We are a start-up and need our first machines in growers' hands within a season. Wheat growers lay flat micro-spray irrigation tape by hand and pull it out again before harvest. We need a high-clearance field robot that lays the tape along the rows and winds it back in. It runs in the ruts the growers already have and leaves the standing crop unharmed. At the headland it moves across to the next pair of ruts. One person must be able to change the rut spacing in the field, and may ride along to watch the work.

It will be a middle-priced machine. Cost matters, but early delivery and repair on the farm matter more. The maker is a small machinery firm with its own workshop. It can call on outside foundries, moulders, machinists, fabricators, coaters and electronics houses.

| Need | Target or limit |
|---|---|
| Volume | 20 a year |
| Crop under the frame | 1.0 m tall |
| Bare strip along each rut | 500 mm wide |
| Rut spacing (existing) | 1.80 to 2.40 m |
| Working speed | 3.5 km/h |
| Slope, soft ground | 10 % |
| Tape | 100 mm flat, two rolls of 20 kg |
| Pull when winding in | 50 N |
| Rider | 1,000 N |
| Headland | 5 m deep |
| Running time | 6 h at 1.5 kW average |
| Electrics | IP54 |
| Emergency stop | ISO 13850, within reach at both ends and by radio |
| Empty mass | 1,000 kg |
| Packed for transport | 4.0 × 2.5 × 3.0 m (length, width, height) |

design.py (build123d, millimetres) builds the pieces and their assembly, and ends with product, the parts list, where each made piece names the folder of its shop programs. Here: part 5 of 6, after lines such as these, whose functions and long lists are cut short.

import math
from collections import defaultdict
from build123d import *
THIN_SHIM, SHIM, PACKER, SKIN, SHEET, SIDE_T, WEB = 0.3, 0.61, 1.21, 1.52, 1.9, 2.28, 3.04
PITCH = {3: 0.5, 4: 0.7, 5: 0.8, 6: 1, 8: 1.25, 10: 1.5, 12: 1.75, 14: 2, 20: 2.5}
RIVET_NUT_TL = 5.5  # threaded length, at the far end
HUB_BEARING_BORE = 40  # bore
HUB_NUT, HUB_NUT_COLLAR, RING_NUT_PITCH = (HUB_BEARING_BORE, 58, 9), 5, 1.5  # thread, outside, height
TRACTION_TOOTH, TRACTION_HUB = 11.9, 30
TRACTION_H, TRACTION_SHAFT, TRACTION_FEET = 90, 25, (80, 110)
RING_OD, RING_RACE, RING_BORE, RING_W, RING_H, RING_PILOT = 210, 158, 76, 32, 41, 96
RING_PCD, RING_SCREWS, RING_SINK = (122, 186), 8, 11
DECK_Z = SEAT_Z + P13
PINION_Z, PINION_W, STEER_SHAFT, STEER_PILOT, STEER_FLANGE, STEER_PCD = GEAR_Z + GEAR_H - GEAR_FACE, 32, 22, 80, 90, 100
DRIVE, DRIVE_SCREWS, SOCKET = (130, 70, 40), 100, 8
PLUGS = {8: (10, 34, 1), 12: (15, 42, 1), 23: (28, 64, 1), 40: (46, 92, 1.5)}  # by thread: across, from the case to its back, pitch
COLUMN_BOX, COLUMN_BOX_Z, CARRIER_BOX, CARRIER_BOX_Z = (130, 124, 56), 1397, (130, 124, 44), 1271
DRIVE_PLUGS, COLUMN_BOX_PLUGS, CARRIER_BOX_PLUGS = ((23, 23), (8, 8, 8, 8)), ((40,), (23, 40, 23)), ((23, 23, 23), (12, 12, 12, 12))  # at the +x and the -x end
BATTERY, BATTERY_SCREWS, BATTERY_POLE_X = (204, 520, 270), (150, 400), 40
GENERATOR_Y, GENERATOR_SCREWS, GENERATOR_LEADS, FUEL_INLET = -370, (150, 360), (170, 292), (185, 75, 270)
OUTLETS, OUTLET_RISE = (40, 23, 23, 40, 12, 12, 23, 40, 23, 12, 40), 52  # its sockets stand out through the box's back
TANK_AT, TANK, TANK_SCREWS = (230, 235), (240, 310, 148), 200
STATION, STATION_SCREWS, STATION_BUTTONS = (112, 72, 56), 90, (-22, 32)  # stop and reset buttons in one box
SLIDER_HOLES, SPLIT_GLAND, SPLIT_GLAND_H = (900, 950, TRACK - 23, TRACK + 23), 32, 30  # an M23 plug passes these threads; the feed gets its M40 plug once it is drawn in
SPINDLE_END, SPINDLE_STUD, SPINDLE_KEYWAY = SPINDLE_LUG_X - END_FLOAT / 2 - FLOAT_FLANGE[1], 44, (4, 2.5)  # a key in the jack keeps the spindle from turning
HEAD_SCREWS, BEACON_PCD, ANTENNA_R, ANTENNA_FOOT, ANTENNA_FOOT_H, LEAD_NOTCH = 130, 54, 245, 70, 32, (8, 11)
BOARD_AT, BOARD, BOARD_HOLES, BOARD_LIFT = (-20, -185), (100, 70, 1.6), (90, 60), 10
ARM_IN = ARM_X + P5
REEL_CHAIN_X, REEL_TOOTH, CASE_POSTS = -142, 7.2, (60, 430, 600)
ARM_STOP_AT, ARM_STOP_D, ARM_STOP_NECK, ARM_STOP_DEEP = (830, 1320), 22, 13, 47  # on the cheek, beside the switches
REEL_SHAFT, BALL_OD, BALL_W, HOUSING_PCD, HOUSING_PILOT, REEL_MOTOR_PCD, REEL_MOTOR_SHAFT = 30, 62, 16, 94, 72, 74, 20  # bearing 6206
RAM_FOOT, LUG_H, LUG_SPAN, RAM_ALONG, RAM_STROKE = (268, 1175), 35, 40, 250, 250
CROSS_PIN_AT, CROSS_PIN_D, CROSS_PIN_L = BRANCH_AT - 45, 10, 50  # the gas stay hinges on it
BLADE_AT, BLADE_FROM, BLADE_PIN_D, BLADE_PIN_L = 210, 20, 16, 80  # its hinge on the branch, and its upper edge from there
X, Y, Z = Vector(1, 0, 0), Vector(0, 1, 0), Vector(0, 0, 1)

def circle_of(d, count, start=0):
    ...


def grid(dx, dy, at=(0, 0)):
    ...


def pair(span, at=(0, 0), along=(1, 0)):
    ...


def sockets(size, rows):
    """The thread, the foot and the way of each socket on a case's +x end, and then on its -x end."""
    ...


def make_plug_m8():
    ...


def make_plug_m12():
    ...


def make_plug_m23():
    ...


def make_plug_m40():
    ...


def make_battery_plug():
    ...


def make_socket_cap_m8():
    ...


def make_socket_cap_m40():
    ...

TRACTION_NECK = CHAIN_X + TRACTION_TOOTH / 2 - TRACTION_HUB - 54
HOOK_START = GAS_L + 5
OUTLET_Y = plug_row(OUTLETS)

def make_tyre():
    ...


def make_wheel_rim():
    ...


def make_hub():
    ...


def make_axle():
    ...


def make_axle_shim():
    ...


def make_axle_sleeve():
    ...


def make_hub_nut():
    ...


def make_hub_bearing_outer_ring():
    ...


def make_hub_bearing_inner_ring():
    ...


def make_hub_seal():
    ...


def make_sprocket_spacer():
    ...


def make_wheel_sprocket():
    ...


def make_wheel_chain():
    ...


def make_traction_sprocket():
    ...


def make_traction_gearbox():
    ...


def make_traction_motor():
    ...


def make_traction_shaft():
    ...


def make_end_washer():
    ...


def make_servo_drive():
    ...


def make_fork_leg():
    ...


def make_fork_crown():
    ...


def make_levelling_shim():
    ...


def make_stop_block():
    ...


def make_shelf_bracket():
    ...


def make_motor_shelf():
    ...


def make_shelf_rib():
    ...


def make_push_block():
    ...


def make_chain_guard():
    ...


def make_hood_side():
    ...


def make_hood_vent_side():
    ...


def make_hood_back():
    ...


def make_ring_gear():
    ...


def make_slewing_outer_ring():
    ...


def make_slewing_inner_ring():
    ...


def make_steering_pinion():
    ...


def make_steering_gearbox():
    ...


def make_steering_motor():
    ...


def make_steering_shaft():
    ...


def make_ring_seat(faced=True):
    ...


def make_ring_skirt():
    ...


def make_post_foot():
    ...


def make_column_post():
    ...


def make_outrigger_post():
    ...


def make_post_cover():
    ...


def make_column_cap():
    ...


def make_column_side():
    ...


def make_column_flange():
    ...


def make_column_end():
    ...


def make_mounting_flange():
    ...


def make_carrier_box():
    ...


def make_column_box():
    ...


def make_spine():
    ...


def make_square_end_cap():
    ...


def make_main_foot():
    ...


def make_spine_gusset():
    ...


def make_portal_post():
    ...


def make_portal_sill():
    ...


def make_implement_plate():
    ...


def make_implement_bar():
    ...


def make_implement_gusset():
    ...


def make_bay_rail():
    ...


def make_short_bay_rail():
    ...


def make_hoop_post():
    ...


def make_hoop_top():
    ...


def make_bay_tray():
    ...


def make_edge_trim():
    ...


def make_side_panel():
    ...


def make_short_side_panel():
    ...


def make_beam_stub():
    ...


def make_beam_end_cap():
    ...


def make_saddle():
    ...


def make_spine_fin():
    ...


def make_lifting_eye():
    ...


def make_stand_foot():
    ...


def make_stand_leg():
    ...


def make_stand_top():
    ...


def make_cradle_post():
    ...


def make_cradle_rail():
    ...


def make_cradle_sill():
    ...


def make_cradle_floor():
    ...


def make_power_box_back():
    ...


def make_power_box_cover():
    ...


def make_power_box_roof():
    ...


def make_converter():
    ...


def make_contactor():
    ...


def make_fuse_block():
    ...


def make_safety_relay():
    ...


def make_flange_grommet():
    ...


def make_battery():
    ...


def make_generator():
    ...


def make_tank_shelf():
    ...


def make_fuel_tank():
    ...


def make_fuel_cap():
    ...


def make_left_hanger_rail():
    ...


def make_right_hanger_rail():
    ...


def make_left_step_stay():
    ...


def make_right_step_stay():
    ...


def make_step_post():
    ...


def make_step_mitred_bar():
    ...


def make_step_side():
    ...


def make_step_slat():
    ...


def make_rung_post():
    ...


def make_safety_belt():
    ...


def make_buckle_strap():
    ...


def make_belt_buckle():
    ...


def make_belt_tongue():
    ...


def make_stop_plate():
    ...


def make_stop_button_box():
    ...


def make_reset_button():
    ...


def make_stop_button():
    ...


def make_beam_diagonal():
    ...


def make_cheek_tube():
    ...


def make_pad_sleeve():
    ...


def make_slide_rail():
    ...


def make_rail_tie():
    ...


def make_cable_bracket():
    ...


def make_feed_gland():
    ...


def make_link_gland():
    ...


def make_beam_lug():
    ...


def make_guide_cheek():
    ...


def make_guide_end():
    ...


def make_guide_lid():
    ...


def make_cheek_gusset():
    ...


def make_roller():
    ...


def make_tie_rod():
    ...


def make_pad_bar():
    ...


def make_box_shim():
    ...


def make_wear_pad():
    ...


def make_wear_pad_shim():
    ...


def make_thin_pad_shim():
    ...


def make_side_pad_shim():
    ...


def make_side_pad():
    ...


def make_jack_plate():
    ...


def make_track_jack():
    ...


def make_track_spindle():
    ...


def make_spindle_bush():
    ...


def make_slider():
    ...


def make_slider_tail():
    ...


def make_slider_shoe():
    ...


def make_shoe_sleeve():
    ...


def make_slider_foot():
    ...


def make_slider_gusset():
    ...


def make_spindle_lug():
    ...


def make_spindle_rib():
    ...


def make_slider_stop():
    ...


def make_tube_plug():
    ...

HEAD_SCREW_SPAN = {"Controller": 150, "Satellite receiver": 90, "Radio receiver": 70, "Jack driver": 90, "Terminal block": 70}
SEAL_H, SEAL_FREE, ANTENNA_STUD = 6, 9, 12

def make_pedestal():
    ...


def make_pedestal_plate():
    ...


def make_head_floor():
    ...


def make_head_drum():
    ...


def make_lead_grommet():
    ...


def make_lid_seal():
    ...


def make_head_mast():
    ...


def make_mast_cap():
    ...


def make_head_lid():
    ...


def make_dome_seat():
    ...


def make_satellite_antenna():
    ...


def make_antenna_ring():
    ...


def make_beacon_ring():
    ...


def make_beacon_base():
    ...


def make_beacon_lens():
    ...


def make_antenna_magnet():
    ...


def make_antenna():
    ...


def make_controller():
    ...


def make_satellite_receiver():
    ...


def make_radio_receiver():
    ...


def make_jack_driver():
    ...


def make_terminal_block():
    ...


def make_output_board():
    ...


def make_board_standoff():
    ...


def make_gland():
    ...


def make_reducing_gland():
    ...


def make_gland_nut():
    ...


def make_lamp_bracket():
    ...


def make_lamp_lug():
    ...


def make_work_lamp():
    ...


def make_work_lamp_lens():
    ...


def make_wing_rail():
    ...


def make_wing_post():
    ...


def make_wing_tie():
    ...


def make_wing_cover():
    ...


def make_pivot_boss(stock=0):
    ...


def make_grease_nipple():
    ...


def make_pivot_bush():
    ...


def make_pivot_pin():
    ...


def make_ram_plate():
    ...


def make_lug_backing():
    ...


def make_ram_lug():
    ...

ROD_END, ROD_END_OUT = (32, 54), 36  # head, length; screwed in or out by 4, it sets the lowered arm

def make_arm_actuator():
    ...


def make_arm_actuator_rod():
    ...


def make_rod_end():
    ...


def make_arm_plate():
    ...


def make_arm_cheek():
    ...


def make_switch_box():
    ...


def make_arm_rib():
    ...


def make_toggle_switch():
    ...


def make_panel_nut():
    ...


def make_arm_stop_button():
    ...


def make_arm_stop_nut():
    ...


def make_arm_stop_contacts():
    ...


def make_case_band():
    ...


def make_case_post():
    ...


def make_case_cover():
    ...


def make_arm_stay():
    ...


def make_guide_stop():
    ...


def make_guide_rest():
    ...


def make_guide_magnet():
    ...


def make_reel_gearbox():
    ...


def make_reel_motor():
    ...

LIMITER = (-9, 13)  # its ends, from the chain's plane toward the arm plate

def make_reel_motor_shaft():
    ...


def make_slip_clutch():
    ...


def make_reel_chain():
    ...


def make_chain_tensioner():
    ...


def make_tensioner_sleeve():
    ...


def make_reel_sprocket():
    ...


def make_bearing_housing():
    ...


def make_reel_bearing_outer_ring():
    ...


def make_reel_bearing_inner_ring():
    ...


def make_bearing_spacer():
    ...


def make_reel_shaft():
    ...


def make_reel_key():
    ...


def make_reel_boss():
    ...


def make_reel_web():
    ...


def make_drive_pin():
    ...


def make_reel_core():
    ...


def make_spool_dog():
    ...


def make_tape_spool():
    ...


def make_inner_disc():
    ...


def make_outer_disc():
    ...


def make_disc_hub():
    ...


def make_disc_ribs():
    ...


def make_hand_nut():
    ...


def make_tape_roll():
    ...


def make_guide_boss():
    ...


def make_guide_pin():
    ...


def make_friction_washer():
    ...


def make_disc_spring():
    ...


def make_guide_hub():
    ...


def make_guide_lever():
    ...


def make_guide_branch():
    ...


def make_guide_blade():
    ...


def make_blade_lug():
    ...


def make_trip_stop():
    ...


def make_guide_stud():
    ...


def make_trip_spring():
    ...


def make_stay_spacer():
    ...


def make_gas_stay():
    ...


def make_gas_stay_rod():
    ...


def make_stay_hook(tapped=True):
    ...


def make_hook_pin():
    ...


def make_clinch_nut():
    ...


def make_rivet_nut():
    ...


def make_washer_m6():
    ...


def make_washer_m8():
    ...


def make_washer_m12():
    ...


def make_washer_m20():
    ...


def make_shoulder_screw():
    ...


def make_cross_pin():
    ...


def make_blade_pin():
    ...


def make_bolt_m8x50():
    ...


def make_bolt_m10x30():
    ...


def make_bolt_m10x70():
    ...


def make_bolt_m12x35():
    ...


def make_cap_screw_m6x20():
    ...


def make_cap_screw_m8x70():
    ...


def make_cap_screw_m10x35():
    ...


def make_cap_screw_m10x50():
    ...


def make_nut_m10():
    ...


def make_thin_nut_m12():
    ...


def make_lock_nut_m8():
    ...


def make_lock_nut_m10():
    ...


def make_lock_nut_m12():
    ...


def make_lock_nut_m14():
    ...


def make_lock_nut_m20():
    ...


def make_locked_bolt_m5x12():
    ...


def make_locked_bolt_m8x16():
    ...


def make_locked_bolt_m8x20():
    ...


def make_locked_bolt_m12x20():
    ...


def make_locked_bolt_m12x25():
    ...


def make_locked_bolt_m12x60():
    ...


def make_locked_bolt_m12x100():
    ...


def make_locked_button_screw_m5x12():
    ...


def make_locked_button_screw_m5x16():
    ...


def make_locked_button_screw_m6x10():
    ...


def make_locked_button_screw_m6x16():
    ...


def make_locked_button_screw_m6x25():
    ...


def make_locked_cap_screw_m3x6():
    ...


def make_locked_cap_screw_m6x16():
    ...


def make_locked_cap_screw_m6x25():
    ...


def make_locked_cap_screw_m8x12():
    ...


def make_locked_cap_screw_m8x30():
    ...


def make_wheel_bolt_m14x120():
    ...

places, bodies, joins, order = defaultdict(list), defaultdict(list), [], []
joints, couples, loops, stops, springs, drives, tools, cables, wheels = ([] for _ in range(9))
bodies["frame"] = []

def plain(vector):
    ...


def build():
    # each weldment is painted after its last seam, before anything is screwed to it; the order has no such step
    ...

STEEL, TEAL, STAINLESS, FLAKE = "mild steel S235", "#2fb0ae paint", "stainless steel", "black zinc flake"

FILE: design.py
TRACTION_UNIT = "brushless servo gearmotor 48 V 1 kW 3000 rpm, bevel-planetary gearbox 40:1, output 115 N m, spring brake 4 N m with hand release, incremental encoder"
STEERING_UNIT = "servo gearmotor 48 V 400 W 3000 rpm, planetary gearbox 50:1, output 55 N m, holding brake 1.5 N m, 17-bit multiturn absolute encoder"
REEL_UNIT = "servo gearmotor 48 V 400 W 3000 rpm, right-angle gearbox 10:1, output 11.5 N m, holding brake 1.5 N m, encoder"
SLEWING_UNIT = "four-point ball slewing ring bearing 76 x 210 x 41, sealed, static moment 4.8 kN m"
JACK_UNIT = "self-locking worm screw jack 5 kN, Tr18 x 4 spindle keyed against turning, stroke 600, with 48 V 150 W motor, encoder and end switches, IP65"
RAM_UNIT = "electric linear actuator with side motor, 48 V 5 A, 2000 N, 35 mm/s, stroke 250, spherical foot, M12 thread in its rod, self-locking, end switches, potentiometer, IP66"
BEACON_UNIT = "LED beacon 24 V 3 W, amber, groove for an O-ring, IP65"
GLAND_THREAD = [{"male": True, "d": 20, "pitch": 1.5, "from": [0, 0, 0], "to": [0, 0, -11]}]
SPLIT_THREAD = [{"male": True, "d": SPLIT_GLAND, "pitch": 1.5, "from": [0, 0, 0], "to": [0, 0, -6]}]
STOP_UNIT = "control station: emergency stop button, 40 mm mushroom, two NC contacts, and reset push button, one NO contact, IP65"
ARM_STOP_UNIT = "emergency stop button for a 22.3 panel hole, 40 mm mushroom, two NC contacts, IP65"
BELT_UNIT = "padded two-point restraint belt 70 wide, 15 kN, with a push-button quick-release buckle and an eyelet at each end"
STAY_UNIT = "gas tension spring 22 x 10, stroke 100, 600 N, with an eye and an M8 stud"


def made(folder, material=STEEL, finish=TEAL):
    return {"folder": folder, "material": material, "finish": finish}


def sold(name, material, finish, grams, threads=None, **more):
    return {"bought": name, "material": material, "finish": finish, "grams": grams, **({"threads": threads} if threads else {}), **more}


def tapped(d, points, way, depth, pitch=None):
    return [{"male": False, "d": d, "pitch": pitch or PITCH[d], "from": plain(Vector(*p)), "to": plain(Vector(*p) + way * depth)} for p in points]


def back_threads(span):
    return tapped(5, [(*p, 0) for p in pair(span)], Z, 12)


def socket_threads(found):
    return [{"male": True, "d": d, "pitch": PLUGS[d][2], "from": plain(foot), "to": plain(foot + way * SOCKET)} for d, foot, way in found]


def plug_thread(d):
    return tapped(d, [(0, 0, 0)], Z, SOCKET - 1, PLUGS[d][2])


def copies(name, piece):
    return [place * piece for place in places[name]]


if __name__ == "__main__":
    build()
    assembly = Compound(children=[
        *copies("Tyre", make_tyre()),  # Tyre
        *copies("Wheel rim", make_wheel_rim()),  # Wheel rim
        *copies("Hub", make_hub()),  # Hub
        *copies("Axle", make_axle()),  # Axle
        *copies("Axle shim", make_axle_shim()),  # Axle shim
        *copies("Axle sleeve", make_axle_sleeve()),  # Axle sleeve
        *copies("Hub nut", make_hub_nut()),  # Hub nut
        *copies("Hub bearing outer ring", make_hub_bearing_outer_ring()),  # Hub bearing outer ring
        *copies("Hub bearing inner ring", make_hub_bearing_inner_ring()),  # Hub bearing inner ring
        *copies("Hub seal", make_hub_seal()),  # Hub seal
        *copies("Sprocket spacer", make_sprocket_spacer()),  # Sprocket spacer
        *copies("Wheel sprocket", make_wheel_sprocket()),  # Wheel sprocket
        *copies("Wheel chain", make_wheel_chain()),  # Wheel chain
        *copies("Traction sprocket", make_traction_sprocket()),  # Traction sprocket
        *copies("Traction gearbox", make_traction_gearbox()),  # Traction gearbox
        *copies("Traction motor", make_traction_motor()),  # Traction motor
        *copies("Traction shaft", make_traction_shaft()),  # Traction shaft
        *copies("End washer", make_end_washer()),  # End washer
        *copies("Servo drive", make_servo_drive()),  # Servo drive
        *copies("Fork leg", make_fork_leg()),  # Fork leg
        *copies("Fork crown", make_fork_crown()),  # Fork crown
        *copies("Levelling shim", make_levelling_shim()),  # Levelling shim
        *copies("Stop block", make_stop_block()),  # Stop block
        *copies("Shelf bracket", make_shelf_bracket()),  # Shelf bracket
        *copies("Motor shelf", make_motor_shelf()),  # Motor shelf
        *copies("Shelf rib", make_shelf_rib()),  # Shelf rib
        *copies("Push block", make_push_block()),  # Push block
        *copies("Chain guard", make_chain_guard()),  # Chain guard
        *copies("Hood side", make_hood_side()),  # Hood side
        *copies("Hood vent side", make_hood_vent_side()),  # Hood vent side
        *copies("Hood back", make_hood_back()),  # Hood back
        *copies("Ring gear", make_ring_gear()),  # Ring gear
        *copies("Slewing outer ring", make_slewing_outer_ring()),  # Slewing outer ring
        *copies("Slewing inner ring", make_slewing_inner_ring()),  # Slewing inner ring
        *copies("Steering pinion", make_steering_pinion()),  # Steering pinion
        *copies("Steering gearbox", make_steering_gearbox()),  # Steering gearbox
        *copies("Steering motor", make_steering_motor()),  # Steering motor
        *copies("Steering shaft", make_steering_shaft()),  # Steering shaft
        *copies("Ring seat", make_ring_seat()),  # Ring seat
        *copies("Ring skirt", make_ring_skirt()),  # Ring skirt
        *copies("Post foot", make_post_foot()),  # Post foot
        *copies("Column post", make_column_post()),  # Column post
        *copies("Outrigger post", make_outrigger_post()),  # Outrigger post
        *copies("Post cover", make_post_cover()),  # Post cover
        *copies("Column cap", make_column_cap()),  # Column cap
        *copies("Column side", make_column_side()),  # Column side
        *copies("Column flange", make_column_flange()),  # Column flange
        *copies("Column end", make_column_end()),  # Column end
        *copies("Mounting flange", make_mounting_flange()),  # Mounting flange
        *copies("Carrier box", make_carrier_box()),  # Carrier box
        *copies("Column box", make_column_box()),  # Column box
        *copies("Plug M8", make_plug_m8()),  # Plug M8
        *copies("Plug M12", make_plug_m12()),  # Plug M12
        *copies("Plug M23", make_plug_m23()),  # Plug M23
        *copies("Plug M40", make_plug_m40()),  # Plug M40
        *copies("Battery plug", make_battery_plug()),  # Battery plug
        *copies("Socket cap M8", make_socket_cap_m8()),  # Socket cap M8
        *copies("Socket cap M40", make_socket_cap_m40()),  # Socket cap M40
        *copies("Spine", make_spine()),  # Spine
        *copies("Square end cap", make_square_end_cap()),  # Square end cap
        *copies("Main foot", make_main_foot()),  # Main foot
        *copies("Spine gusset", make_spine_gusset()),  # Spine gusset
        *copies("Portal post", make_portal_post()),  # Portal post
        *copies("Portal sill", make_portal_sill()),  # Portal sill
        *copies("Implement plate", make_implement_plate()),  # Implement plate
        *copies("Implement bar", make_implement_bar()),  # Implement bar
        *copies("Implement gusset", make_implement_gusset()),  # Implement gusset
        *copies("Bay rail", make_bay_rail()),  # Bay rail
        *copies("Short bay rail", make_short_bay_rail()),  # Short bay rail
        *copies("Hoop post", make_hoop_post()),  # Hoop post
        *copies("Hoop top", make_hoop_top()),  # Hoop top
        *copies("Bay tray", make_bay_tray()),  # Bay tray
        *copies("Edge trim", make_edge_trim()),  # Edge trim
        *copies("Side panel", make_side_panel()),  # Side panel
        *copies("Short side panel", make_short_side_panel()),  # Short side panel
        *copies("Beam stub", make_beam_stub()),  # Beam stub
        *copies("Beam end cap", make_beam_end_cap()),  # Beam end cap
        *copies("Saddle", make_saddle()),  # Saddle
        *copies("Spine fin", make_spine_fin()),  # Spine fin
        *copies("Lifting eye", make_lifting_eye()),  # Lifting eye
        *copies("Stand foot", make_stand_foot()),  # Stand foot

        *copies("Stand leg", make_stand_leg()),  # Stand leg
        *copies("Stand top", make_stand_top()),  # Stand top
        *copies("Cradle post", make_cradle_post()),  # Cradle post
        *copies("Cradle rail", make_cradle_rail()),  # Cradle rail
        *copies("Cradle sill", make_cradle_sill()),  # Cradle sill
        *copies("Cradle floor", make_cradle_floor()),  # Cradle floor
        *copies("Power box back", make_power_box_back()),  # Power box back
        *copies("Power box cover", make_power_box_cover()),  # Power box cover
        *copies("Power box roof", make_power_box_roof()),  # Power box roof
        *copies("Converter", make_converter()),  # Converter
        *copies("Contactor", make_contactor()),  # Contactor
        *copies("Fuse block", make_fuse_block()),  # Fuse block
        *copies("Safety relay", make_safety_relay()),  # Safety relay
        *copies("Flange grommet", make_flange_grommet()),  # Flange grommet
        *copies("Battery", make_battery()),  # Battery
        *copies("Generator", make_generator()),  # Generator
        *copies("Tank shelf", make_tank_shelf()),  # Tank shelf
        *copies("Fuel tank", make_fuel_tank()),  # Fuel tank
        *copies("Fuel cap", make_fuel_cap()),  # Fuel cap
        *copies("Left hanger rail", make_left_hanger_rail()),  # Left hanger rail
        *copies("Right hanger rail", make_right_hanger_rail()),  # Right hanger rail
        *copies("Left step stay", make_left_step_stay()),  # Left step stay
        *copies("Right step stay", make_right_step_stay()),  # Right step stay
        *copies("Step post", make_step_post()),  # Step post
        *copies("Step mitred bar", make_step_mitred_bar()),  # Step mitred bar
        *copies("Step side", make_step_side()),  # Step side
        *copies("Step slat", make_step_slat()),  # Step slat
        *copies("Rung post", make_rung_post()),  # Rung post
        *copies("Safety belt", make_safety_belt()),  # Safety belt
        *copies("Buckle strap", make_buckle_strap()),  # Buckle strap
        *copies("Belt buckle", make_belt_buckle()),  # Belt buckle
        *copies("Belt tongue", make_belt_tongue()),  # Belt tongue
        *copies("Stop plate", make_stop_plate()),  # Stop plate
        *copies("Stop button box", make_stop_button_box()),  # Stop button box
        *copies("Stop button", make_stop_button()),  # Stop button
        *copies("Reset button", make_reset_button()),  # Reset button
        *copies("Beam diagonal", make_beam_diagonal()),  # Beam diagonal
        *copies("Cheek tube", make_cheek_tube()),  # Cheek tube
        *copies("Pad sleeve", make_pad_sleeve()),  # Pad sleeve
        *copies("Slide rail", make_slide_rail()),  # Slide rail
        *copies("Rail tie", make_rail_tie()),  # Rail tie
        *copies("Cable bracket", make_cable_bracket()),  # Cable bracket
        *copies("Feed gland", make_feed_gland()),  # Feed gland
        *copies("Link gland", make_link_gland()),  # Link gland
        *copies("Beam lug", make_beam_lug()),  # Beam lug
        *copies("Guide cheek", make_guide_cheek()),  # Guide cheek
        *copies("Guide end", make_guide_end()),  # Guide end
        *copies("Guide lid", make_guide_lid()),  # Guide lid
        *copies("Cheek gusset", make_cheek_gusset()),  # Cheek gusset
        *copies("Roller", make_roller()),  # Roller
        *copies("Tie rod", make_tie_rod()),  # Tie rod
        *copies("Pad bar", make_pad_bar()),  # Pad bar
        *copies("Box shim", make_box_shim()),  # Box shim
        *copies("Wear pad", make_wear_pad()),  # Wear pad
        *copies("Wear pad shim", make_wear_pad_shim()),  # Wear pad shim
        *copies("Thin pad shim", make_thin_pad_shim()),  # Thin pad shim
        *copies("Side pad shim", make_side_pad_shim()),  # Side pad shim
        *copies("Side pad", make_side_pad()),  # Side pad
        *copies("Jack plate", make_jack_plate()),  # Jack plate
        *copies("Track jack", make_track_jack()),  # Track jack
        *copies("Track spindle", make_track_spindle()),  # Track spindle
        *copies("Spindle bush", make_spindle_bush()),  # Spindle bush
        *copies("Slider", make_slider()),  # Slider
        *copies("Slider tail", make_slider_tail()),  # Slider tail
        *copies("Slider shoe", make_slider_shoe()),  # Slider shoe
        *copies("Shoe sleeve", make_shoe_sleeve()),  # Shoe sleeve
        *copies("Slider foot", make_slider_foot()),  # Slider foot
        *copies("Slider gusset", make_slider_gusset()),  # Slider gusset
        *copies("Spindle lug", make_spindle_lug()),  # Spindle lug
        *copies("Spindle rib", make_spindle_rib()),  # Spindle rib
        *copies("Slider stop", make_slider_stop()),  # Slider stop
        *copies("Tube plug", make_tube_plug()),  # Tube plug
        *copies("Pedestal", make_pedestal()),  # Pedestal
        *copies("Pedestal plate", make_pedestal_plate()),  # Pedestal plate
        *copies("Head floor", make_head_floor()),  # Head floor
        *copies("Head drum", make_head_drum()),  # Head drum
        *copies("Lead grommet", make_lead_grommet()),  # Lead grommet
        *copies("Lid seal", make_lid_seal()),  # Lid seal
        *copies("Head mast", make_head_mast()),  # Head mast
        *copies("Mast cap", make_mast_cap()),  # Mast cap
        *copies("Head lid", make_head_lid()),  # Head lid
        *copies("Antenna ring", make_antenna_ring()),  # Antenna ring
        *copies("Beacon ring", make_beacon_ring()),  # Beacon ring
        *copies("Beacon base", make_beacon_base()),  # Beacon base
        *copies("Beacon lens", make_beacon_lens()),  # Beacon lens
        *copies("Antenna", make_antenna()),  # Antenna
        *copies("Antenna magnet", make_antenna_magnet()),  # Antenna magnet
        *copies("Dome seat", make_dome_seat()),  # Dome seat
        *copies("Satellite antenna", make_satellite_antenna()),  # Satellite antenna
        *copies("Controller", make_controller()),  # Controller
        *copies("Satellite receiver", make_satellite_receiver()),  # Satellite receiver
        *copies("Radio receiver", make_radio_receiver()),  # Radio receiver
        *copies("Jack driver", make_jack_driver()),  # Jack driver
        *copies("Terminal block", make_terminal_block()),  # Terminal block
        *copies("Output board", make_output_board()),  # Output board
        *copies("Board standoff", make_board_standoff()),  # Board standoff
        *copies("Gland", make_gland()),  # Gland
        *copies("Reducing gland", make_reducing_gland()),  # Reducing gland
        *copies("Gland nut", make_gland_nut()),  # Gland nut
        *copies("Lamp bracket", make_lamp_bracket()),  # Lamp bracket
        *copies("Lamp lug", make_lamp_lug()),  # Lamp lug
        *copies("Work lamp", make_work_lamp()),  # Work lamp
        *copies("Work lamp lens", make_work_lamp_lens()),  # Work lamp lens
        *copies("Wing rail", make_wing_rail()),  # Wing rail
        *copies("Wing post", make_wing_post()),  # Wing post
        *copies("Wing tie", make_wing_tie()),  # Wing tie
        *copies("Wing cover", make_wing_cover()),  # Wing cover
        *copies("Pivot boss", make_pivot_boss()),  # Pivot boss
        *copies("Grease nipple", make_grease_nipple()),  # Grease nipple
        *copies("Pivot bush", make_pivot_bush()),  # Pivot bush
        *copies("Pivot pin", make_pivot_pin()),  # Pivot pin
        *copies("Ram plate", make_ram_plate()),  # Ram plate
        *copies("Lug backing", make_lug_backing()),  # Lug backing
        *copies("Ram lug", make_ram_lug()),  # Ram lug
        *copies("Arm actuator", make_arm_actuator()),  # Arm actuator
        *copies("Arm actuator rod", make_arm_actuator_rod()),  # Arm actuator rod
        *copies("Rod end", make_rod_end()),  # Rod end
        *copies("Arm plate", make_arm_plate()),  # Arm plate
        *copies("Arm cheek", make_arm_cheek()),  # Arm cheek
        *copies("Switch box", make_switch_box()),  # Switch box
        *copies("Arm rib", make_arm_rib()),  # Arm rib
        *copies("Toggle switch", make_toggle_switch()),  # Toggle switch
        *copies("Panel nut", make_panel_nut()),  # Panel nut
        *copies("Arm stop button", make_arm_stop_button()),  # Arm stop button
        *copies("Arm stop nut", make_arm_stop_nut()),  # Arm stop nut
        *copies("Arm stop contacts", make_arm_stop_contacts()),  # Arm stop contacts
        *copies("Case band", make_case_band()),  # Case band
        *copies("Case post", make_case_post()),  # Case post
        *copies("Case cover", make_case_cover()),  # Case cover
        *copies("Arm stay", make_arm_stay()),  # Arm stay
        *copies("Guide stop", make_guide_stop()),  # Guide stop
        *copies("Guide rest", make_guide_rest()),  # Guide rest
        *copies("Guide magnet", make_guide_magnet()),  # Guide magnet
        *copies("Reel gearbox", make_reel_gearbox()),  # Reel gearbox
        *copies("Reel motor", make_reel_motor()),  # Reel motor
        *copies("Reel motor shaft", make_reel_motor_shaft()),  # Reel motor shaft
        *copies("Slip clutch", make_slip_clutch()),  # Slip clutch
        *copies("Reel chain", make_reel_chain()),  # Reel chain
        *copies("Chain tensioner", make_chain_tensioner()),  # Chain tensioner
        *copies("Tensioner sleeve", make_tensioner_sleeve()),  # Tensioner sleeve
        *copies("Reel sprocket", make_reel_sprocket()),  # Reel sprocket
        *copies("Bearing housing", make_bearing_housing()),  # Bearing housing
        *copies("Reel bearing outer ring", make_reel_bearing_outer_ring()),  # Reel bearing outer ring
        *copies("Reel bearing inner ring", make_reel_bearing_inner_ring()),  # Reel bearing inner ring
        *copies("Bearing spacer", make_bearing_spacer()),  # Bearing spacer
        *copies("Reel shaft", make_reel_shaft()),  # Reel shaft
        *copies("Reel key", make_reel_key()),  # Reel key
        *copies("Reel boss", make_reel_boss()),  # Reel boss
        *copies("Reel web", make_reel_web()),  # Reel web
        *copies("Drive pin", make_drive_pin()),  # Drive pin
        *copies("Reel core", make_reel_core()),  # Reel core
        *copies("Spool dog", make_spool_dog()),  # Spool dog
        *copies("Tape spool", make_tape_spool()),  # Tape spool
        *copies("Inner disc", make_inner_disc()),  # Inner disc
        *copies("Outer disc", make_outer_disc()),  # Outer disc
        *copies("Disc hub", make_disc_hub()),  # Disc hub
        *copies("Disc ribs", make_disc_ribs()),  # Disc ribs
        *copies("Hand nut", make_hand_nut()),  # Hand nut
        *copies("Tape roll", make_tape_roll()),  # Tape roll
        *copies("Guide boss", make_guide_boss()),  # Guide boss
        *copies("Guide lever", make_guide_lever()),  # Guide lever
        *copies("Guide branch", make_guide_branch()),  # Guide branch
        *copies("Guide blade", make_guide_blade()),  # Guide blade
        *copies("Guide pin", make_guide_pin()),  # Guide pin
        *copies("Friction washer", make_friction_washer()),  # Friction washer
        *copies("Disc spring", make_disc_spring()),  # Disc spring
        *copies("Guide hub", make_guide_hub()),  # Guide hub
        *copies("Blade lug", make_blade_lug()),  # Blade lug
        *copies("Trip stop", make_trip_stop()),  # Trip stop
        *copies("Guide stud", make_guide_stud()),  # Guide stud
        *copies("Trip spring", make_trip_spring()),  # Trip spring
        *copies("Stay spacer", make_stay_spacer()),  # Stay spacer
        *copies("Gas stay", make_gas_stay()),  # Gas stay
        *copies("Gas stay rod", make_gas_stay_rod()),  # Gas stay rod
        *copies("Stay hook", make_stay_hook()),  # Stay hook
        *copies("Hook pin", make_hook_pin()),  # Hook pin
        *copies("Clinch nut", make_clinch_nut()),  # Clinch nut
        *copies("Rivet nut", make_rivet_nut()),  # Rivet nut
        *copies("Washer M6", make_washer_m6()),  # Washer M6
        *copies("Washer M8", make_washer_m8()),  # Washer M8
        *copies("Washer M12", make_washer_m12()),  # Washer M12
        *copies("Washer M20", make_washer_m20()),  # Washer M20
        *copies("Shoulder screw", make_shoulder_screw()),  # Shoulder screw
        *copies("Cross pin", make_cross_pin()),  # Cross pin
        *copies("Blade pin", make_blade_pin()),  # Blade pin
        *copies("Bolt M8x50", make_bolt_m8x50()),  # Bolt M8x50
        *copies("Bolt M10x30", make_bolt_m10x30()),  # Bolt M10x30
        *copies("Bolt M10x70", make_bolt_m10x70()),  # Bolt M10x70
        *copies("Bolt M12x35", make_bolt_m12x35()),  # Bolt M12x35
        *copies("Cap screw M6x20", make_cap_screw_m6x20()),  # Cap screw M6x20
        *copies("Cap screw M8x70", make_cap_screw_m8x70()),  # Cap screw M8x70
        *copies("Cap screw M10x35", make_cap_screw_m10x35()),  # Cap screw M10x35
        *copies("Cap screw M10x50", make_cap_screw_m10x50()),  # Cap screw M10x50
        *copies("Nut M10", make_nut_m10()),  # Nut M10
        *copies("Thin nut M12", make_thin_nut_m12()),  # Thin nut M12
        *copies("Lock nut M8", make_lock_nut_m8()),  # Lock nut M8
        *copies("Lock nut M10", make_lock_nut_m10()),  # Lock nut M10
        *copies("Lock nut M12", make_lock_nut_m12()),  # Lock nut M12
        *copies("Lock nut M14", make_lock_nut_m14()),  # Lock nut M14
        *copies("Lock nut M20", make_lock_nut_m20()),  # Lock nut M20
        *copies("Locked bolt M5x12", make_locked_bolt_m5x12()),  # Locked bolt M5x12
        *copies("Locked bolt M8x16", make_locked_bolt_m8x16()),  # Locked bolt M8x16
        *copies("Locked bolt M8x20", make_locked_bolt_m8x20()),  # Locked bolt M8x20
        *copies("Locked bolt M12x20", make_locked_bolt_m12x20()),  # Locked bolt M12x20
        *copies("Locked bolt M12x25", make_locked_bolt_m12x25()),  # Locked bolt M12x25
        *copies("Locked bolt M12x60", make_locked_bolt_m12x60()),  # Locked bolt M12x60
        *copies("Locked bolt M12x100", make_locked_bolt_m12x100()),  # Locked bolt M12x100
        *copies("Locked button screw M5x12", make_locked_button_screw_m5x12()),  # Locked button screw M5x12
        *copies("Locked button screw M5x16", make_locked_button_screw_m5x16()),  # Locked button screw M5x16
        *copies("Locked button screw M6x10", make_locked_button_screw_m6x10()),  # Locked button screw M6x10
        *copies("Locked button screw M6x16", make_locked_button_screw_m6x16()),  # Locked button screw M6x16
        *copies("Locked button screw M6x25", make_locked_button_screw_m6x25()),  # Locked button screw M6x25
        *copies("Locked cap screw M3x6", make_locked_cap_screw_m3x6()),  # Locked cap screw M3x6
        *copies("Locked cap screw M6x16", make_locked_cap_screw_m6x16()),  # Locked cap screw M6x16
        *copies("Locked cap screw M6x25", make_locked_cap_screw_m6x25()),  # Locked cap screw M6x25
        *copies("Locked cap screw M8x12", make_locked_cap_screw_m8x12()),  # Locked cap screw M8x12
        *copies("Locked cap screw M8x30", make_locked_cap_screw_m8x30()),  # Locked cap screw M8x30
        *copies("Wheel bolt M14x120", make_wheel_bolt_m14x120()),  # Wheel bolt M14x120
    ])

    every = lambda joint, value, names=("near", "far"): {f"{name} {joint}": value for name in names}
    modules = ("near", "far", "outrigger")
    product = {
        "name": "high-clearance agricultural field robot that lays irrigation tape",
        "yearly": 20,
        "pieces": {
            "Tyre": sold("solid lugged field wheel 800 x 90, 600 kg", "rubber NR", "#34322f rubber", 12000),
            "Wheel rim": sold("solid lugged field wheel 800 x 90, 600 kg", "steel", "black paint", 9000),
            "Hub": made("hub", "steel C45", finish="black paint"),
            "Axle": made("axle", "steel C45", finish="zinc steel"),
            "Axle shim": made("axle_shim", "stainless steel 304", finish="steel"),
            "Axle sleeve": made("axle_sleeve", "steel C45", finish="zinc steel"),
            "Hub nut": sold("self-locking bearing nut M40 x 1.5, 58 x 14, nylon insert", "steel", "zinc steel", 110, tapped(HUB_BEARING_BORE, [(0, 0, 0)], Z, HUB_NUT[2] + HUB_NUT_COLLAR, RING_NUT_PITCH)),
            "Hub bearing outer ring": sold("taper roller bearing 30208, 40 x 80 x 19.75", "bearing steel 100Cr6", "ground steel", 139),
            "Hub bearing inner ring": sold("taper roller bearing 30208, 40 x 80 x 19.75", "bearing steel 100Cr6 ring and rollers, pressed steel cage", "ground steel", 281),
            "Hub seal": sold("shaft seal 50 x 80 x 10, cassette type", "rubber NBR", "black rubber", 55),
            "Sprocket spacer": made("sprocket_spacer", finish="black paint"),
            "Wheel sprocket": made("wheel_sprocket", "wear steel 450 HB", finish="blackened steel"),
            "Wheel chain": sold("roller chain 12A-1, simplex, 94 pitches", "steel", "blackened steel", 2690),
            "Traction sprocket": sold("hardened 15-tooth sprocket for 12A-1 chain, with a 25 mm keyed hub 30 long", "steel C45", "blackened steel", 930),
            "Traction gearbox": sold(TRACTION_UNIT, "aluminium and steel", "dark grey paint", 7200, tapped(8, [(*p, 0) for p in grid(*TRACTION_FEET)], Z, 18)),
            "Traction motor": sold(TRACTION_UNIT, "aluminium and steel", "black paint", 4100),
            "Traction shaft": sold(TRACTION_UNIT, "steel", "steel", 900, tapped(8, [(0, 0, TRACTION_NECK + TRACTION_HUB - 1)], -Z, 20)),
            "End washer": made("end_washer", finish="zinc steel"),
            "Servo drive": sold("servo drive 48 V, 30 A, 60 A peak, CAN, brake output, safe torque off, two M23 and four M8 sockets, IP65", "aluminium", "aluminium", 550, back_threads(DRIVE_SCREWS) + socket_threads(sockets(DRIVE, DRIVE_PLUGS))),
            "Fork leg": made("fork_leg"),
            "Fork crown": made("fork_crown"),
            "Levelling shim": made("levelling_shim", "stainless steel 304", finish="steel"),
            "Stop block": made("stop_block"),
            "Shelf bracket": made("shelf_bracket"),
            "Motor shelf": made("motor_shelf"),
            "Shelf rib": made("shelf_rib"),
            "Push block": made("push_block"),
            "Chain guard": made("chain_guard"),
            "Hood side": made("hood_side"),
            "Hood vent side": made("hood_vent_side"),
            "Hood back": made("hood_back"),
            "Ring gear": made("ring_gear", "steel C45", finish="blackened steel"),
            "Slewing outer ring": sold(SLEWING_UNIT, "bearing steel", "blackened steel", 3500),
            "Slewing inner ring": sold(SLEWING_UNIT, "bearing steel", "blackened steel", 3700, tapped(10, [p + Z * RING_H for p in circle_of(RING_PCD[0], RING_SCREWS, 180 / RING_SCREWS)], -Z, 26)),
            "Steering pinion": made("steering_pinion", "steel C45", finish="blackened steel"),
            "Steering gearbox": sold(STEERING_UNIT, "aluminium and steel", "dark grey paint", 3300),
            "Steering motor": sold(STEERING_UNIT, "aluminium and steel", "black paint", 1800),
            "Steering shaft": sold(STEERING_UNIT, "steel", "steel", 550, tapped(8, [(0, 0, DECK_Z - 9 - PINION_Z)], -Z, 20)),
            "Ring seat": made("ring_seat"),
            "Ring skirt": made("ring_skirt"),
            "Post foot": made("post_foot"),
            "Column post": made("column_post"),
            "Outrigger post": made("outrigger_post"),
            "Post cover": made("post_cover"),
            "Column cap": made("column_cap"),
            "Column side": made("column_side"),
            "Column flange": made("column_flange"),
            "Column end": made("column_end"),
            "Mounting flange": made("mounting_flange"),
            "Carrier box": sold("distribution box 48 V 40 A with fuses and a two-channel DC motor driver 48 V 10 A, CAN, three M23 and four M12 sockets, IP65", "aluminium", "black paint", 750, back_threads(DRIVE_SCREWS) + socket_threads(sockets(CARRIER_BOX, CARRIER_BOX_PLUGS))),
            "Column box": sold("distribution box 48 V 63 A with a 40 A and a 16 A fuse, 24 V, CAN and stop pair looped through, two M40 and two M23 sockets, IP65", "aluminium", "black paint", 750, back_threads(DRIVE_SCREWS) + socket_threads(sockets(COLUMN_BOX, COLUMN_BOX_PLUGS))),
            "Plug M8": sold("keyed cable plug M8, 3 pins, 3 A, moulded on its lead, IP67", "PUR and brass", "black plastic", 6, plug_thread(8)),
            "Plug M12": sold("keyed cable plug M12, 8 pins, two of them for 8 A, moulded on its lead, IP67", "PUR and brass", "black plastic", 16, plug_thread(12)),
            "Plug M23": sold("keyed hybrid cable plug M23, 2 x 45 A or 4 x 30 A and 10 signal contacts, for cable of 9 to 15 mm, IP67", "PA6 and copper", "black plastic", 60, plug_thread(23)),
            "Plug M40": sold("keyed hybrid cable plug M40, 2 x 90 A and 8 signal contacts, screw terminals, for cable of 15 to 22 mm, IP67", "PA6 and copper", "black plastic", 170, plug_thread(40)),
            "Battery plug": sold("keyed single-pole battery plug M23, 200 A, for 35 mm2, IP67", "PA6 and copper", "black plastic", 70, plug_thread(23)),
            "Socket cap M8": sold("screw cap for an M8 socket, IP67", "PA6", "black plastic", 0.5, plug_thread(8)),
            "Socket cap M40": sold("screw cap for an M40 socket, IP67", "PA6", "black plastic", 10, plug_thread(40)),
            "Spine": made("spine"),
            "Square end cap": made("square_end_cap"),
            "Main foot": made("main_foot"),
            "Spine gusset": made("spine_gusset"),
            "Portal post": made("portal_post"),
            "Portal sill": made("portal_sill"),
            "Implement plate": made("implement_plate"),
            "Implement bar": made("implement_bar"),
            "Implement gusset": made("implement_gusset"),
            "Bay rail": made("bay_rail"),
            "Short bay rail": made("short_bay_rail"),
            "Hoop post": made("hoop_post"),
            "Hoop top": made("hoop_top"),
            "Bay tray": made("bay_tray"),
            "Edge trim": sold("edge trim for 2 mm sheet, 620 long", "rubber EPDM", "black rubber", 14),
            "Side panel": made("side_panel"),
            "Short side panel": made("short_side_panel"),
            "Beam stub": made("beam_stub"),
            "Beam end cap": made("beam_end_cap"),
            "Saddle": made("saddle"),
            "Spine fin": made("spine_fin"),
            "Lifting eye": made("lifting_eye"),
            "Stand foot": made("stand_foot"),
            "Stand leg": made("stand_leg"),
            "Stand top": made("stand_top"),
            "Cradle post": made("cradle_post"),
            "Cradle rail": made("cradle_rail"),
            "Cradle sill": made("cradle_sill"),
            "Cradle floor": made("cradle_floor"),
            "Power box back": made("power_box_back"),
            "Power box cover": made("power_box_cover"),
            "Power box roof": made("power_box_roof"),
            "Converter": sold("DC-DC converter 48 V to 24 V, 15 A, IP67", "aluminium", "aluminium", 1400),
            "Contactor": sold("sealed DC contactor 48 V 200 A with precharge, coil 24 V, IP67", "plastic and copper", "black plastic", 480),
            "Fuse block": sold("distribution block 58 V with a 150 A main fuse, branch fuses, bus bars and eleven screw sockets with gaskets in its back, IP66", "plastic and copper", "black plastic", 2100,
                               socket_threads((d, Vector(OUTLET_RISE, y, -WEB), -Z) for d, y in zip(OUTLETS, OUTLET_Y))),
            "Safety relay": sold("two-channel safety relay 24 V with a monitored manual reset, potted, IP65", "plastic", "yellow plastic", 220),
            "Flange grommet": sold("rubber grommet for a 44 mm hole in 6.4 mm plate, bore 38", "rubber EPDM", "black rubber", 6),
            "Battery": sold("LiFePO4 battery 48 V 100 Ah with BMS, thermistor, isolator and charging socket, in a sealed case IP67", "steel case and cells", "black paint", 44000, tapped(8, [(*p, 0) for p in grid(*BATTERY_SCREWS)], Z, 18)),
            "Generator": sold("petrol generator 3 kW, 48 V DC, 196 cm3, electric and recoil start, stop input, on rubber mounts", "steel and aluminium", "dark grey paint", 29000, tapped(8, [(*p, 0) for p in grid(*GENERATOR_SCREWS)], Z, 18)),
            "Tank shelf": made("tank_shelf"),
            "Fuel tank": sold("fuel tank 9 l with cap and tap", "steel", "#d8243c paint", 1900, tapped(8, [(*p, 0) for p in pair(TANK_SCREWS, along=(0, 1))], Z, 16)),
            "Fuel cap": sold("fuel tank 9 l with cap and tap", "plastic", "black plastic", 60),
            "Left hanger rail": made("left_hanger_rail"),
            "Right hanger rail": made("right_hanger_rail"),
            "Left step stay": made("left_step_stay"),
            "Right step stay": made("right_step_stay"),
            "Step post": made("step_post"),
            "Step mitred bar": made("step_mitred_bar"),
            "Step side": made("step_side"),
            "Step slat": made("step_slat"),
            "Rung post": made("rung_post"),
            "Safety belt": sold(BELT_UNIT, "polyester webbing", "#f4622a plastic", 370),
            "Buckle strap": sold(BELT_UNIT, "polyester webbing", "#f4622a plastic", 40),
            "Belt buckle": sold(BELT_UNIT, "steel and PA6", "black plastic", 150),
            "Belt tongue": sold(BELT_UNIT, "steel", "blackened steel", 50),
            "Stop plate": made("stop_plate"),
            "Stop button box": sold(STOP_UNIT, "plastic", "yellow plastic", 230, back_threads(STATION_SCREWS)),
            "Stop button": sold(STOP_UNIT, "plastic", "red plastic", 40),
            "Reset button": sold(STOP_UNIT, "plastic", "blue plastic", 20),
            "Beam diagonal": made("beam_diagonal"),
            "Cheek tube": made("cheek_tube"),
            "Pad sleeve": made("pad_sleeve", finish="zinc steel"),
            "Slide rail": made("slide_rail"),
            "Rail tie": made("rail_tie"),
            "Cable bracket": made("cable_bracket"),
            "Feed gland": sold("split cable gland M32 x 1.5, insert for 16 mm, IP66", "PA6", "black plastic", 28, SPLIT_THREAD),
            "Link gland": sold("split cable gland M32 x 1.5, insert for 13 mm, IP66", "PA6", "black plastic", 28, SPLIT_THREAD),
            "Beam lug": made("beam_lug"),
            "Guide cheek": made("guide_cheek"),
            "Guide end": made("guide_end"),
            "Guide lid": made("guide_lid"),
            "Cheek gusset": made("cheek_gusset"),
            "Roller": made("roller", "acetal (POM)", finish="#efe9cf plastic"),
            "Tie rod": made("tie_rod", "stainless steel 304", finish="steel"),
            "Pad bar": made("pad_bar", "steel 42CrMo4 quenched and tempered", finish="zinc steel"),
            "Box shim": made("box_shim", "stainless steel 304", finish="steel"),
            "Wear pad": made("wear_pad", "phenolic laminate", finish="#6b4423 plastic"),
            "Wear pad shim": made("wear_pad_shim", "stainless steel 304", finish="steel"),
            "Thin pad shim": made("thin_pad_shim", "stainless steel 304", finish="steel"),
            "Side pad shim": made("side_pad_shim", "stainless steel 304", finish="steel"),
            "Side pad": made("side_pad", "acetal (POM)", finish="#efe9cf plastic"),
            "Jack plate": made("jack_plate"),
            "Track jack": sold(JACK_UNIT, "aluminium and steel", "dark grey paint", 3400),
            "Track spindle": sold(JACK_UNIT, "steel", "steel", 1450, [{"male": True, "d": 12, "pitch": PITCH[12], "from": [0, 0, 0], "to": [0, 0, SPINDLE_STUD]}]),
            "Spindle bush": made("spindle_bush", "steel C45", finish="zinc steel"),
            "Slider": made("slider"),
            "Slider tail": made("slider_tail"),
            "Slider shoe": made("slider_shoe", "acetal (POM)", finish="#efe9cf plastic"),
            "Shoe sleeve": made("shoe_sleeve", finish="zinc steel"),
            "Slider foot": made("slider_foot"),
            "Slider gusset": made("slider_gusset"),
            "Spindle lug": made("spindle_lug"),
            "Spindle rib": made("spindle_rib"),
            "Slider stop": made("slider_stop"),
            "Tube plug": sold("ribbed plug for square tube 88.9 x 88.9, wall 4 to 5", "LDPE", "black plastic", 55),
            "Pedestal": made("pedestal"),
            "Pedestal plate": made("pedestal_plate"),
            "Head floor": made("head_floor"),
            "Head drum": made("head_drum"),
            "Lead grommet": sold("slit edge grommet for an 8 mm notch in 1.5 mm sheet, bore 3", "rubber EPDM", "black rubber", 0.5),
            "Lid seal": sold("self-adhesive closed-cell foam strip 15 x 9, 1660 long", "EPDM foam", "black rubber", 35),
            "Head mast": made("head_mast"),
            "Mast cap": made("mast_cap"),
            "Head lid": made("head_lid", "steel DC01"),
            "Antenna ring": sold("O-ring 22 x 2", "rubber EPDM", "black rubber", 0.3),
            "Beacon ring": sold("O-ring 66 x 2", "rubber EPDM", "black rubber", 0.8),
            "Beacon base": sold(BEACON_UNIT, "plastic", "light grey plastic", 60, tapped(70, [(0, 0, 40)], -Z, 10, 2)),
            "Beacon lens": sold(BEACON_UNIT, "PC", "#ffa800 plastic", 150, [{"male": True, "d": 70, "pitch": 2, "from": [0, 0, 0], "to": [0, 0, -8]}]),
            "Antenna": sold("rod antenna 300 mm for 433 MHz, M6 stud", "steel and plastic", "dark grey plastic", 70, [{"male": True, "d": 6, "pitch": PITCH[6], "from": [0, 0, 0], "to": [0, 0, -10]}]),
            "Antenna magnet": sold("antenna foot with a pot magnet 70 mm, 250 N, M6 socket and lead", "ferrite magnet and steel", "black plastic", 190, tapped(6, [(0, 0, ANTENNA_FOOT_H)], -Z, 12)),
            "Dome seat": made("dome_seat"),
            "Satellite antenna": sold("active multi-band GNSS patch antenna for RTK in a 104 mm dome, M12 stud, groove for an O-ring, with lead, IP67", "ASA and aluminium", "white plastic", 230, [{"male": True, "d": 12, "pitch": PITCH[12], "from": [0, 0, 0], "to": [0, 0, -ANTENNA_STUD]}]),
            "Controller": sold("vehicle controller 24 V 15 W with two CAN ports and inertial unit", "aluminium", "aluminium", 1300, back_threads(HEAD_SCREW_SPAN["Controller"])),
            "Satellite receiver": sold("RTK satellite receiver 24 V 4 W with a UHF radio for the corrections, two antenna sockets", "aluminium", "blue paint", 450, back_threads(HEAD_SCREW_SPAN["Satellite receiver"])),
            "Radio receiver": sold("remote control receiver with radio stop, 24 V 2 W, external antenna", "plastic", "grey plastic", 250, back_threads(HEAD_SCREW_SPAN["Radio receiver"])),
            "Jack driver": sold("DC motor driver 48 V 10 A with encoder and end switch inputs, CAN", "aluminium", "black paint", 380, back_threads(HEAD_SCREW_SPAN["Jack driver"])),
            "Terminal block": sold("spring terminal block, 12 poles, 4 mm2, 24 A, with bridges", "PA6 and copper", "grey plastic", 120, back_threads(HEAD_SCREW_SPAN["Terminal block"])),
            "Output board": made("output_board", "FR4", "green plastic"),
            "Board standoff": sold("hexagon standoff M3 x 10", "brass", "brass", 2, tapped(3, [(0, 0, 0)], Z, BOARD_LIFT)),
            "Gland": sold("cable gland M20 x 1.5 for 7 to 13 mm, IP68", "PA6", "black plastic", 12, GLAND_THREAD),
            "Reducing gland": sold("cable gland M20 x 1.5 with a reducing seal for 4 to 8 mm, IP68", "PA6", "black plastic", 12, GLAND_THREAD),
            "Gland nut": sold("gland lock nut M20 x 1.5", "PA6", "black plastic", 3, tapped(20, [(0, 0, 0)], Z, 6, 1.5)),
            "Lamp bracket": made("lamp_bracket"),
            "Lamp lug": made("lamp_lug"),
            "Work lamp": sold("LED work lamp 24 V 18 W, IP67, on a foot", "aluminium", "dark grey paint", 520, tapped(8, [(0, 0, 0)], Z, 16)),
            "Work lamp lens": sold("LED work lamp 24 V 18 W, IP67, on a foot", "PC", "light grey plastic", 40),
            "Wing rail": made("wing_rail"),
            "Wing post": made("wing_post"),
            "Wing tie": made("wing_tie"),
            "Wing cover": made("wing_cover"),
            "Pivot boss": made("pivot_boss"),
            "Grease nipple": sold("grease nipple M6 with a red dust cap", "steel", "#d8243c plastic", 6, [{"male": True, "d": 6, "pitch": PITCH[6], "from": [0, 0, 0], "to": [0, 0, -5]}]),
            "Pivot bush": made("pivot_bush", "phosphor bronze", finish="bronze"),
            "Pivot pin": made("pivot_pin", "steel C45", finish="zinc steel"),
            "Ram plate": made("ram_plate"),
            "Lug backing": made("lug_backing"),
            "Ram lug": made("ram_lug"),
            "Arm actuator": sold(RAM_UNIT, "aluminium", TEAL, 2600),
            "Arm actuator rod": sold(RAM_UNIT, "stainless steel", "chrome", 400, tapped(12, [(0, 0, -ROD_END_OUT)], -Z, 26)),
            "Rod end": sold("rod end M12, male, bore 12, 14 kN, with side spacers", "steel", "zinc steel", 100, [{"male": True, "d": 12, "pitch": PITCH[12], "from": [0, 0, -21], "to": [0, 0, -ROD_END[1]]}]),
            "Arm plate": made("arm_plate"),
            "Arm cheek": made("arm_cheek"),
            "Switch box": made("switch_box"),
            "Arm rib": made("arm_rib"),
            "Toggle switch": sold("toggle switch (on)-off-(on), 24 V 10 A, M12 bush, sealed", "plastic and brass", "chrome", 24, [{"male": True, "d": 12, "pitch": 0.75, "from": [0, 0, 0], "to": [0, 0, 11]}]),
            "Panel nut": sold("panel nut M12 x 0.75", "brass", "chrome", 2, tapped(12, [(0, 0, 0)], Z, 3, 0.75)),
            "Arm stop button": sold(ARM_STOP_UNIT, "PA6", "red plastic", 28, [{"male": True, "d": ARM_STOP_D, "pitch": 1.5, "from": [0, 0, -ARM_STOP_NECK], "to": [0, 0, -0.5]}]),
            "Arm stop nut": sold(ARM_STOP_UNIT, "PA6", "grey plastic", 4, tapped(ARM_STOP_D, [(0, 0, 0)], Z, 6, 1.5)),
            "Arm stop contacts": sold(ARM_STOP_UNIT, "PA6", "grey plastic", 28),
            "Case band": made("case_band"),
            "Case post": made("case_post"),
            "Case cover": made("case_cover"),
            "Arm stay": made("arm_stay"),
            "Guide stop": made("guide_stop"),
            "Guide rest": made("guide_rest"),
            "Guide magnet": sold("coated pot magnet 22 x 6 with an M4 stud, 58 N", "neodymium magnet and steel", "black plastic", 13, [{"male": True, "d": 4, "pitch": PITCH[4], "from": [0, 0, 0], "to": [0, 0, -6.5]}]),
            "Reel gearbox": sold(REEL_UNIT, "aluminium and steel", "light grey paint", 2300, tapped(6, circle_of(REEL_MOTOR_PCD, 4, 45), Z, 14)),
            "Reel motor": sold(REEL_UNIT, "aluminium and steel", "black paint", 1800),
            "Reel motor shaft": sold(REEL_UNIT, "steel", "steel", 420, tapped(8, [(0, 0, ARM_IN - 4 - REEL_CHAIN_X - LIMITER[0])], -Z, 20)),
            "Slip clutch": sold("friction torque limiter 15 N m with sprocket 08B-1, 15 teeth, bore 20, keyway 6", "steel", "steel", 290),
            "Reel chain": sold("roller chain 08B-1, simplex, 132 pitches", "steel", "blackened steel", 1150),
            "Chain tensioner": made("chain_tensioner", "phosphor bronze", finish="bronze"),
            "Tensioner sleeve": made("tensioner_sleeve", "stainless steel 304", finish="steel"),
            "Reel sprocket": sold("sprocket 08B-1, 30 teeth, bore 30, keyway 8", "steel C45", "blackened steel", 950),
            "Bearing housing": made("bearing_housing", "structural steel S355"),
            "Reel bearing outer ring": sold("ball bearing 6206-2RS, 30 x 62 x 16", "bearing steel 100Cr6", "ground steel", 130),
            "Reel bearing inner ring": sold("ball bearing 6206-2RS, 30 x 62 x 16", "bearing steel 100Cr6", "ground steel", 70),
            "Bearing spacer": made("bearing_spacer", finish="zinc steel"),
            "Reel shaft": made("reel_shaft", "steel C45", finish="zinc steel"),
            "Reel key": sold("parallel key DIN 6885 A 8 x 7 x 20", "steel C45", "steel", 8),
            "Reel boss": made("reel_boss"),
            "Reel web": made("reel_web"),
            "Drive pin": made("drive_pin"),
            "Reel core": made("reel_core"),
            "Spool dog": made("spool_dog"),
            "Tape spool": made("tape_spool"),
            "Inner disc": made("inner_disc"),
            "Outer disc": made("outer_disc"),
            "Disc hub": made("disc_hub"),
            "Disc ribs": made("disc_ribs"),

            "Hand nut": sold("star knob 100 mm with through thread M20 and locking insert", "PA6-GF30 and steel", "black plastic", 260, tapped(20, [(0, 0, 9)], Z, 27)),
            "Tape roll": sold("roll of micro-spray tape, 100 mm flat", "LDPE", "#2f9a2c plastic", 3000, prop=True),
            "Guide boss": made("guide_boss"),
            "Guide lever": made("guide_lever", "structural steel S355"),
            "Guide branch": made("guide_branch"),
            "Guide blade": made("guide_blade"),
            "Guide pin": made("guide_pin", "structural steel S355"),
            "Friction washer": sold("friction washer 44 x 25.5 x 2, moulded brake lining", "friction lining", "dark grey plastic", 4),
            "Disc spring": sold("disc spring 50 x 25.4 x 2, 3.4 high when free, 4760 N at 2.35", "spring steel 51CrV4", "blackened steel", 22.9),
            "Guide hub": made("guide_hub"),
            "Blade lug": made("blade_lug"),
            "Trip stop": made("trip_stop"),
            "Guide stud": made("guide_stud"),
            "Trip spring": made("trip_spring", "spring steel", finish="zinc steel"),
            "Stay spacer": made("stay_spacer", "acetal (POM)", finish="black plastic"),
            "Gas stay": sold(STAY_UNIT, "steel", TEAL, 270),
            "Gas stay rod": sold(STAY_UNIT, "steel", "chrome", 105, [{"male": True, "d": 8, "pitch": PITCH[8], "from": [0, 0, HOOK_START], "to": [0, 0, HOOK_START + 12]}]),
            "Stay hook": made("stay_hook", finish="black paint"),
            "Hook pin": made("hook_pin"),
            "Clinch nut": {"bought": "CLINCH M6"},
            "Rivet nut": sold("blind rivet nut M5, flat head, sheet 0.5-3, steel", "zinc steel", "zinc steel", 1.96, tapped(5, [(0, 0, -6.5)], -Z, RIVET_NUT_TL)),
            "Washer M6": {"bought": "ISO7089 M6"},
            "Washer M8": {"bought": "ISO7089 M8"},
            "Washer M12": {"bought": "ISO7089 M12"},
            "Washer M20": {"bought": "ISO7089 M20"},
            "Shoulder screw": sold("shoulder screw ISO 7379 12 x 40, M10", "steel", "blackened steel", 62, [{"male": True, "d": 10, "pitch": PITCH[10], "from": [0, 0, -LUG_SPAN], "to": [0, 0, -LUG_SPAN - 18]}]),
            "Cross pin": sold("shoulder screw ISO 7379 10 x 50, M8", "steel", "blackened steel", 46, [{"male": True, "d": 8, "pitch": PITCH[8], "from": [0, 0, -CROSS_PIN_L], "to": [0, 0, -CROSS_PIN_L - 13]}]),
            "Blade pin": sold("shoulder screw ISO 7379 16 x 80, M12", "steel", "blackened steel", 178, [{"male": True, "d": 12, "pitch": PITCH[12], "from": [0, 0, -BLADE_PIN_L], "to": [0, 0, -BLADE_PIN_L - 18]}]),
            "Bolt M8x50": {"bought": "ISO4017 M8x50", "finish": FLAKE},
            "Bolt M10x30": {"bought": "ISO4017 M10x30", "finish": FLAKE},
            "Bolt M10x70": {"bought": "ISO4017 M10x70", "finish": FLAKE},
            "Bolt M12x35": {"bought": "ISO4017 M12x35", "finish": FLAKE},
            "Cap screw M6x20": {"bought": "ISO4762 M6x20", "finish": FLAKE},
            "Cap screw M8x70": {"bought": "ISO4762 M8x70", "finish": FLAKE},
            "Cap screw M10x35": {"bought": "ISO4762 M10x35", "finish": FLAKE},
            "Cap screw M10x50": {"bought": "ISO4762 M10x50", "finish": FLAKE},
            "Nut M10": {"bought": "ISO4032 M10", "finish": FLAKE},
            "Thin nut M12": {"bought": "ISO4035 M12", "finish": FLAKE},
            "Lock nut M8": {"bought": "ISO7040 M8", "finish": FLAKE},
            "Lock nut M10": {"bought": "ISO7040 M10", "finish": FLAKE},
            "Lock nut M12": {"bought": "ISO7040 M12", "finish": FLAKE},
            "Lock nut M14": {"bought": "ISO7040 M14", "finish": FLAKE},
            "Lock nut M20": {"bought": "ISO7040 M20", "finish": FLAKE},
            "Locked bolt M5x12": {"bought": "ISO4017 M5x12", "finish": FLAKE},
            "Locked bolt M8x16": {"bought": "ISO4017 M8x16", "finish": FLAKE},
            "Locked bolt M8x20": {"bought": "ISO4017 M8x20", "finish": FLAKE},
            "Locked bolt M12x20": {"bought": "ISO4017 M12x20", "finish": FLAKE},
            "Locked bolt M12x25": {"bought": "ISO4017 M12x25", "finish": FLAKE},
            "Locked bolt M12x60": {"bought": "ISO4017 M12x60", "finish": FLAKE},
            "Locked bolt M12x100": {"bought": "ISO4017 M12x100", "finish": FLAKE},
            "Locked button screw M5x12": {"bought": "ISO7380 M5x12", "finish": STAINLESS},
            "Locked button screw M5x16": {"bought": "ISO7380 M5x16", "finish": STAINLESS},
            "Locked button screw M6x10": {"bought": "ISO7380 M6x10", "finish": STAINLESS},
            "Locked button screw M6x16": {"bought": "ISO7380 M6x16", "finish": STAINLESS},
            "Locked button screw M6x25": {"bought": "ISO7380 M6x25", "finish": STAINLESS},
            "Locked cap screw M3x6": {"bought": "ISO4762 M3x6", "finish": FLAKE},
            "Locked cap screw M6x16": {"bought": "ISO4762 M6x16", "finish": FLAKE},
            "Locked cap screw M6x25": {"bought": "ISO4762 M6x25", "finish": FLAKE},
            "Locked cap screw M8x12": {"bought": "ISO4762 M8x12", "finish": FLAKE},
            "Locked cap screw M8x30": {"bought": "ISO4762 M8x30", "finish": FLAKE},
            "Wheel bolt M14x120": {"bought": "ISO4017 M14x120", "finish": FLAKE},
        },
        "bodies": dict(bodies),
        "joins": joins,
        "joints": joints,
        "stops": stops,
        "springs": springs,
        "loops": loops,
        "couples": couples,
        "drives": drives,
        "tools": tools,
        "rolls": {"along": [0, 1, 0], "wheels": wheels},
        "carries": [{"on": ["Step slat-2", "Step slat-3", "Step slat-4"], "newtons": 1000}],
        # 48 V rail: battery 100 Ah, 35 mm2 to the 150 A fuse. Every motor lies behind the contactor: 140 A if all ran at their ratings.
        # Each lead has a screw plug of its own: M40 (90 A) on CHARGE and FEED, M23 on the battery's leads (200 A) and on LINK, BRANCH, TRUNK and the motors' leads (45 A),
        # M12 on SIGNAL and M8 on THIN; 8 mm lie between neighbouring plugs.
        # CHARGE (2 x 16 mm2; 80 A fuse): the generator's 63 A, ahead of the contactor. A SIGNAL lead starts the engine, and lets it run.
        # 24 V rail: converter, 15 A, ahead of the contactor: head, safety relay, and the drives' logic and brakes, 7 A in all.
        # FEED (2 x 10 mm2, 24 V, CAN, stop pair; 63 A fuse; 36 A rated, 82 A for seconds): fuse block to each column's box. From there LINK (2 x 6 mm2;
        # 40 A slow fuse) goes to the traction drive and BRANCH (2 x 2.5 mm2; 16 A slow fuse) to the steering drive, so that no drive passes another's current.
        # LINK (2 x 6 mm2, 24 V, CAN, stop pairs; 40 A fuse): fuse block to the carrier box; BRANCH (2 x 2.5 mm2; 20 A fuse) on to each reel drive.
        # TRACTION_LEAD (4 x 4 mm2; 26 A, 52 A peak) and MOTOR_LEAD (4 x 1 mm2; steering and reel 10 A, 30 A peak): phases, brake and encoder of each motor.
        # Arm actuators (48 V 5 A, end switches, potentiometer) and the arms' stop buttons: SIGNAL from the carrier box. Toggle switches: THIN to the reel drive.
        # TRUNK (48 V and 24 V with 10 A fuses, CAN, the radio stop's two pairs) ends on the head's terminal block, which feeds the jack driver
        # and the controller; a second TRUNK feeds the jack (4 A, encoder, end switches). SIGNAL leads go from the controller to the receivers and the output board.
        # Output board: two low-side channels, beacon 0.13 A and lamp 0.75 A. It has no part in the stop chain.
        # The reset buttons of the step's and the far end's stations are floating NO contacts, in parallel on the safety relay's monitored reset input,
        # by a pair in each station's SIGNAL lead: only a hand can bring the power back.
        # Four stop buttons (step, far end, each arm) and the radio stop lie in series on the safety relay's two channels. Its contacts carry the contactor's coil
        # (0.3 A, on a lead of its own), the drives' torque-off inputs, the brakes' 24 V and the engine's run line: the brakes close by their springs,
        # the engine stops, and jack and actuators lock themselves.
        "cables": cables,
        "order": order,
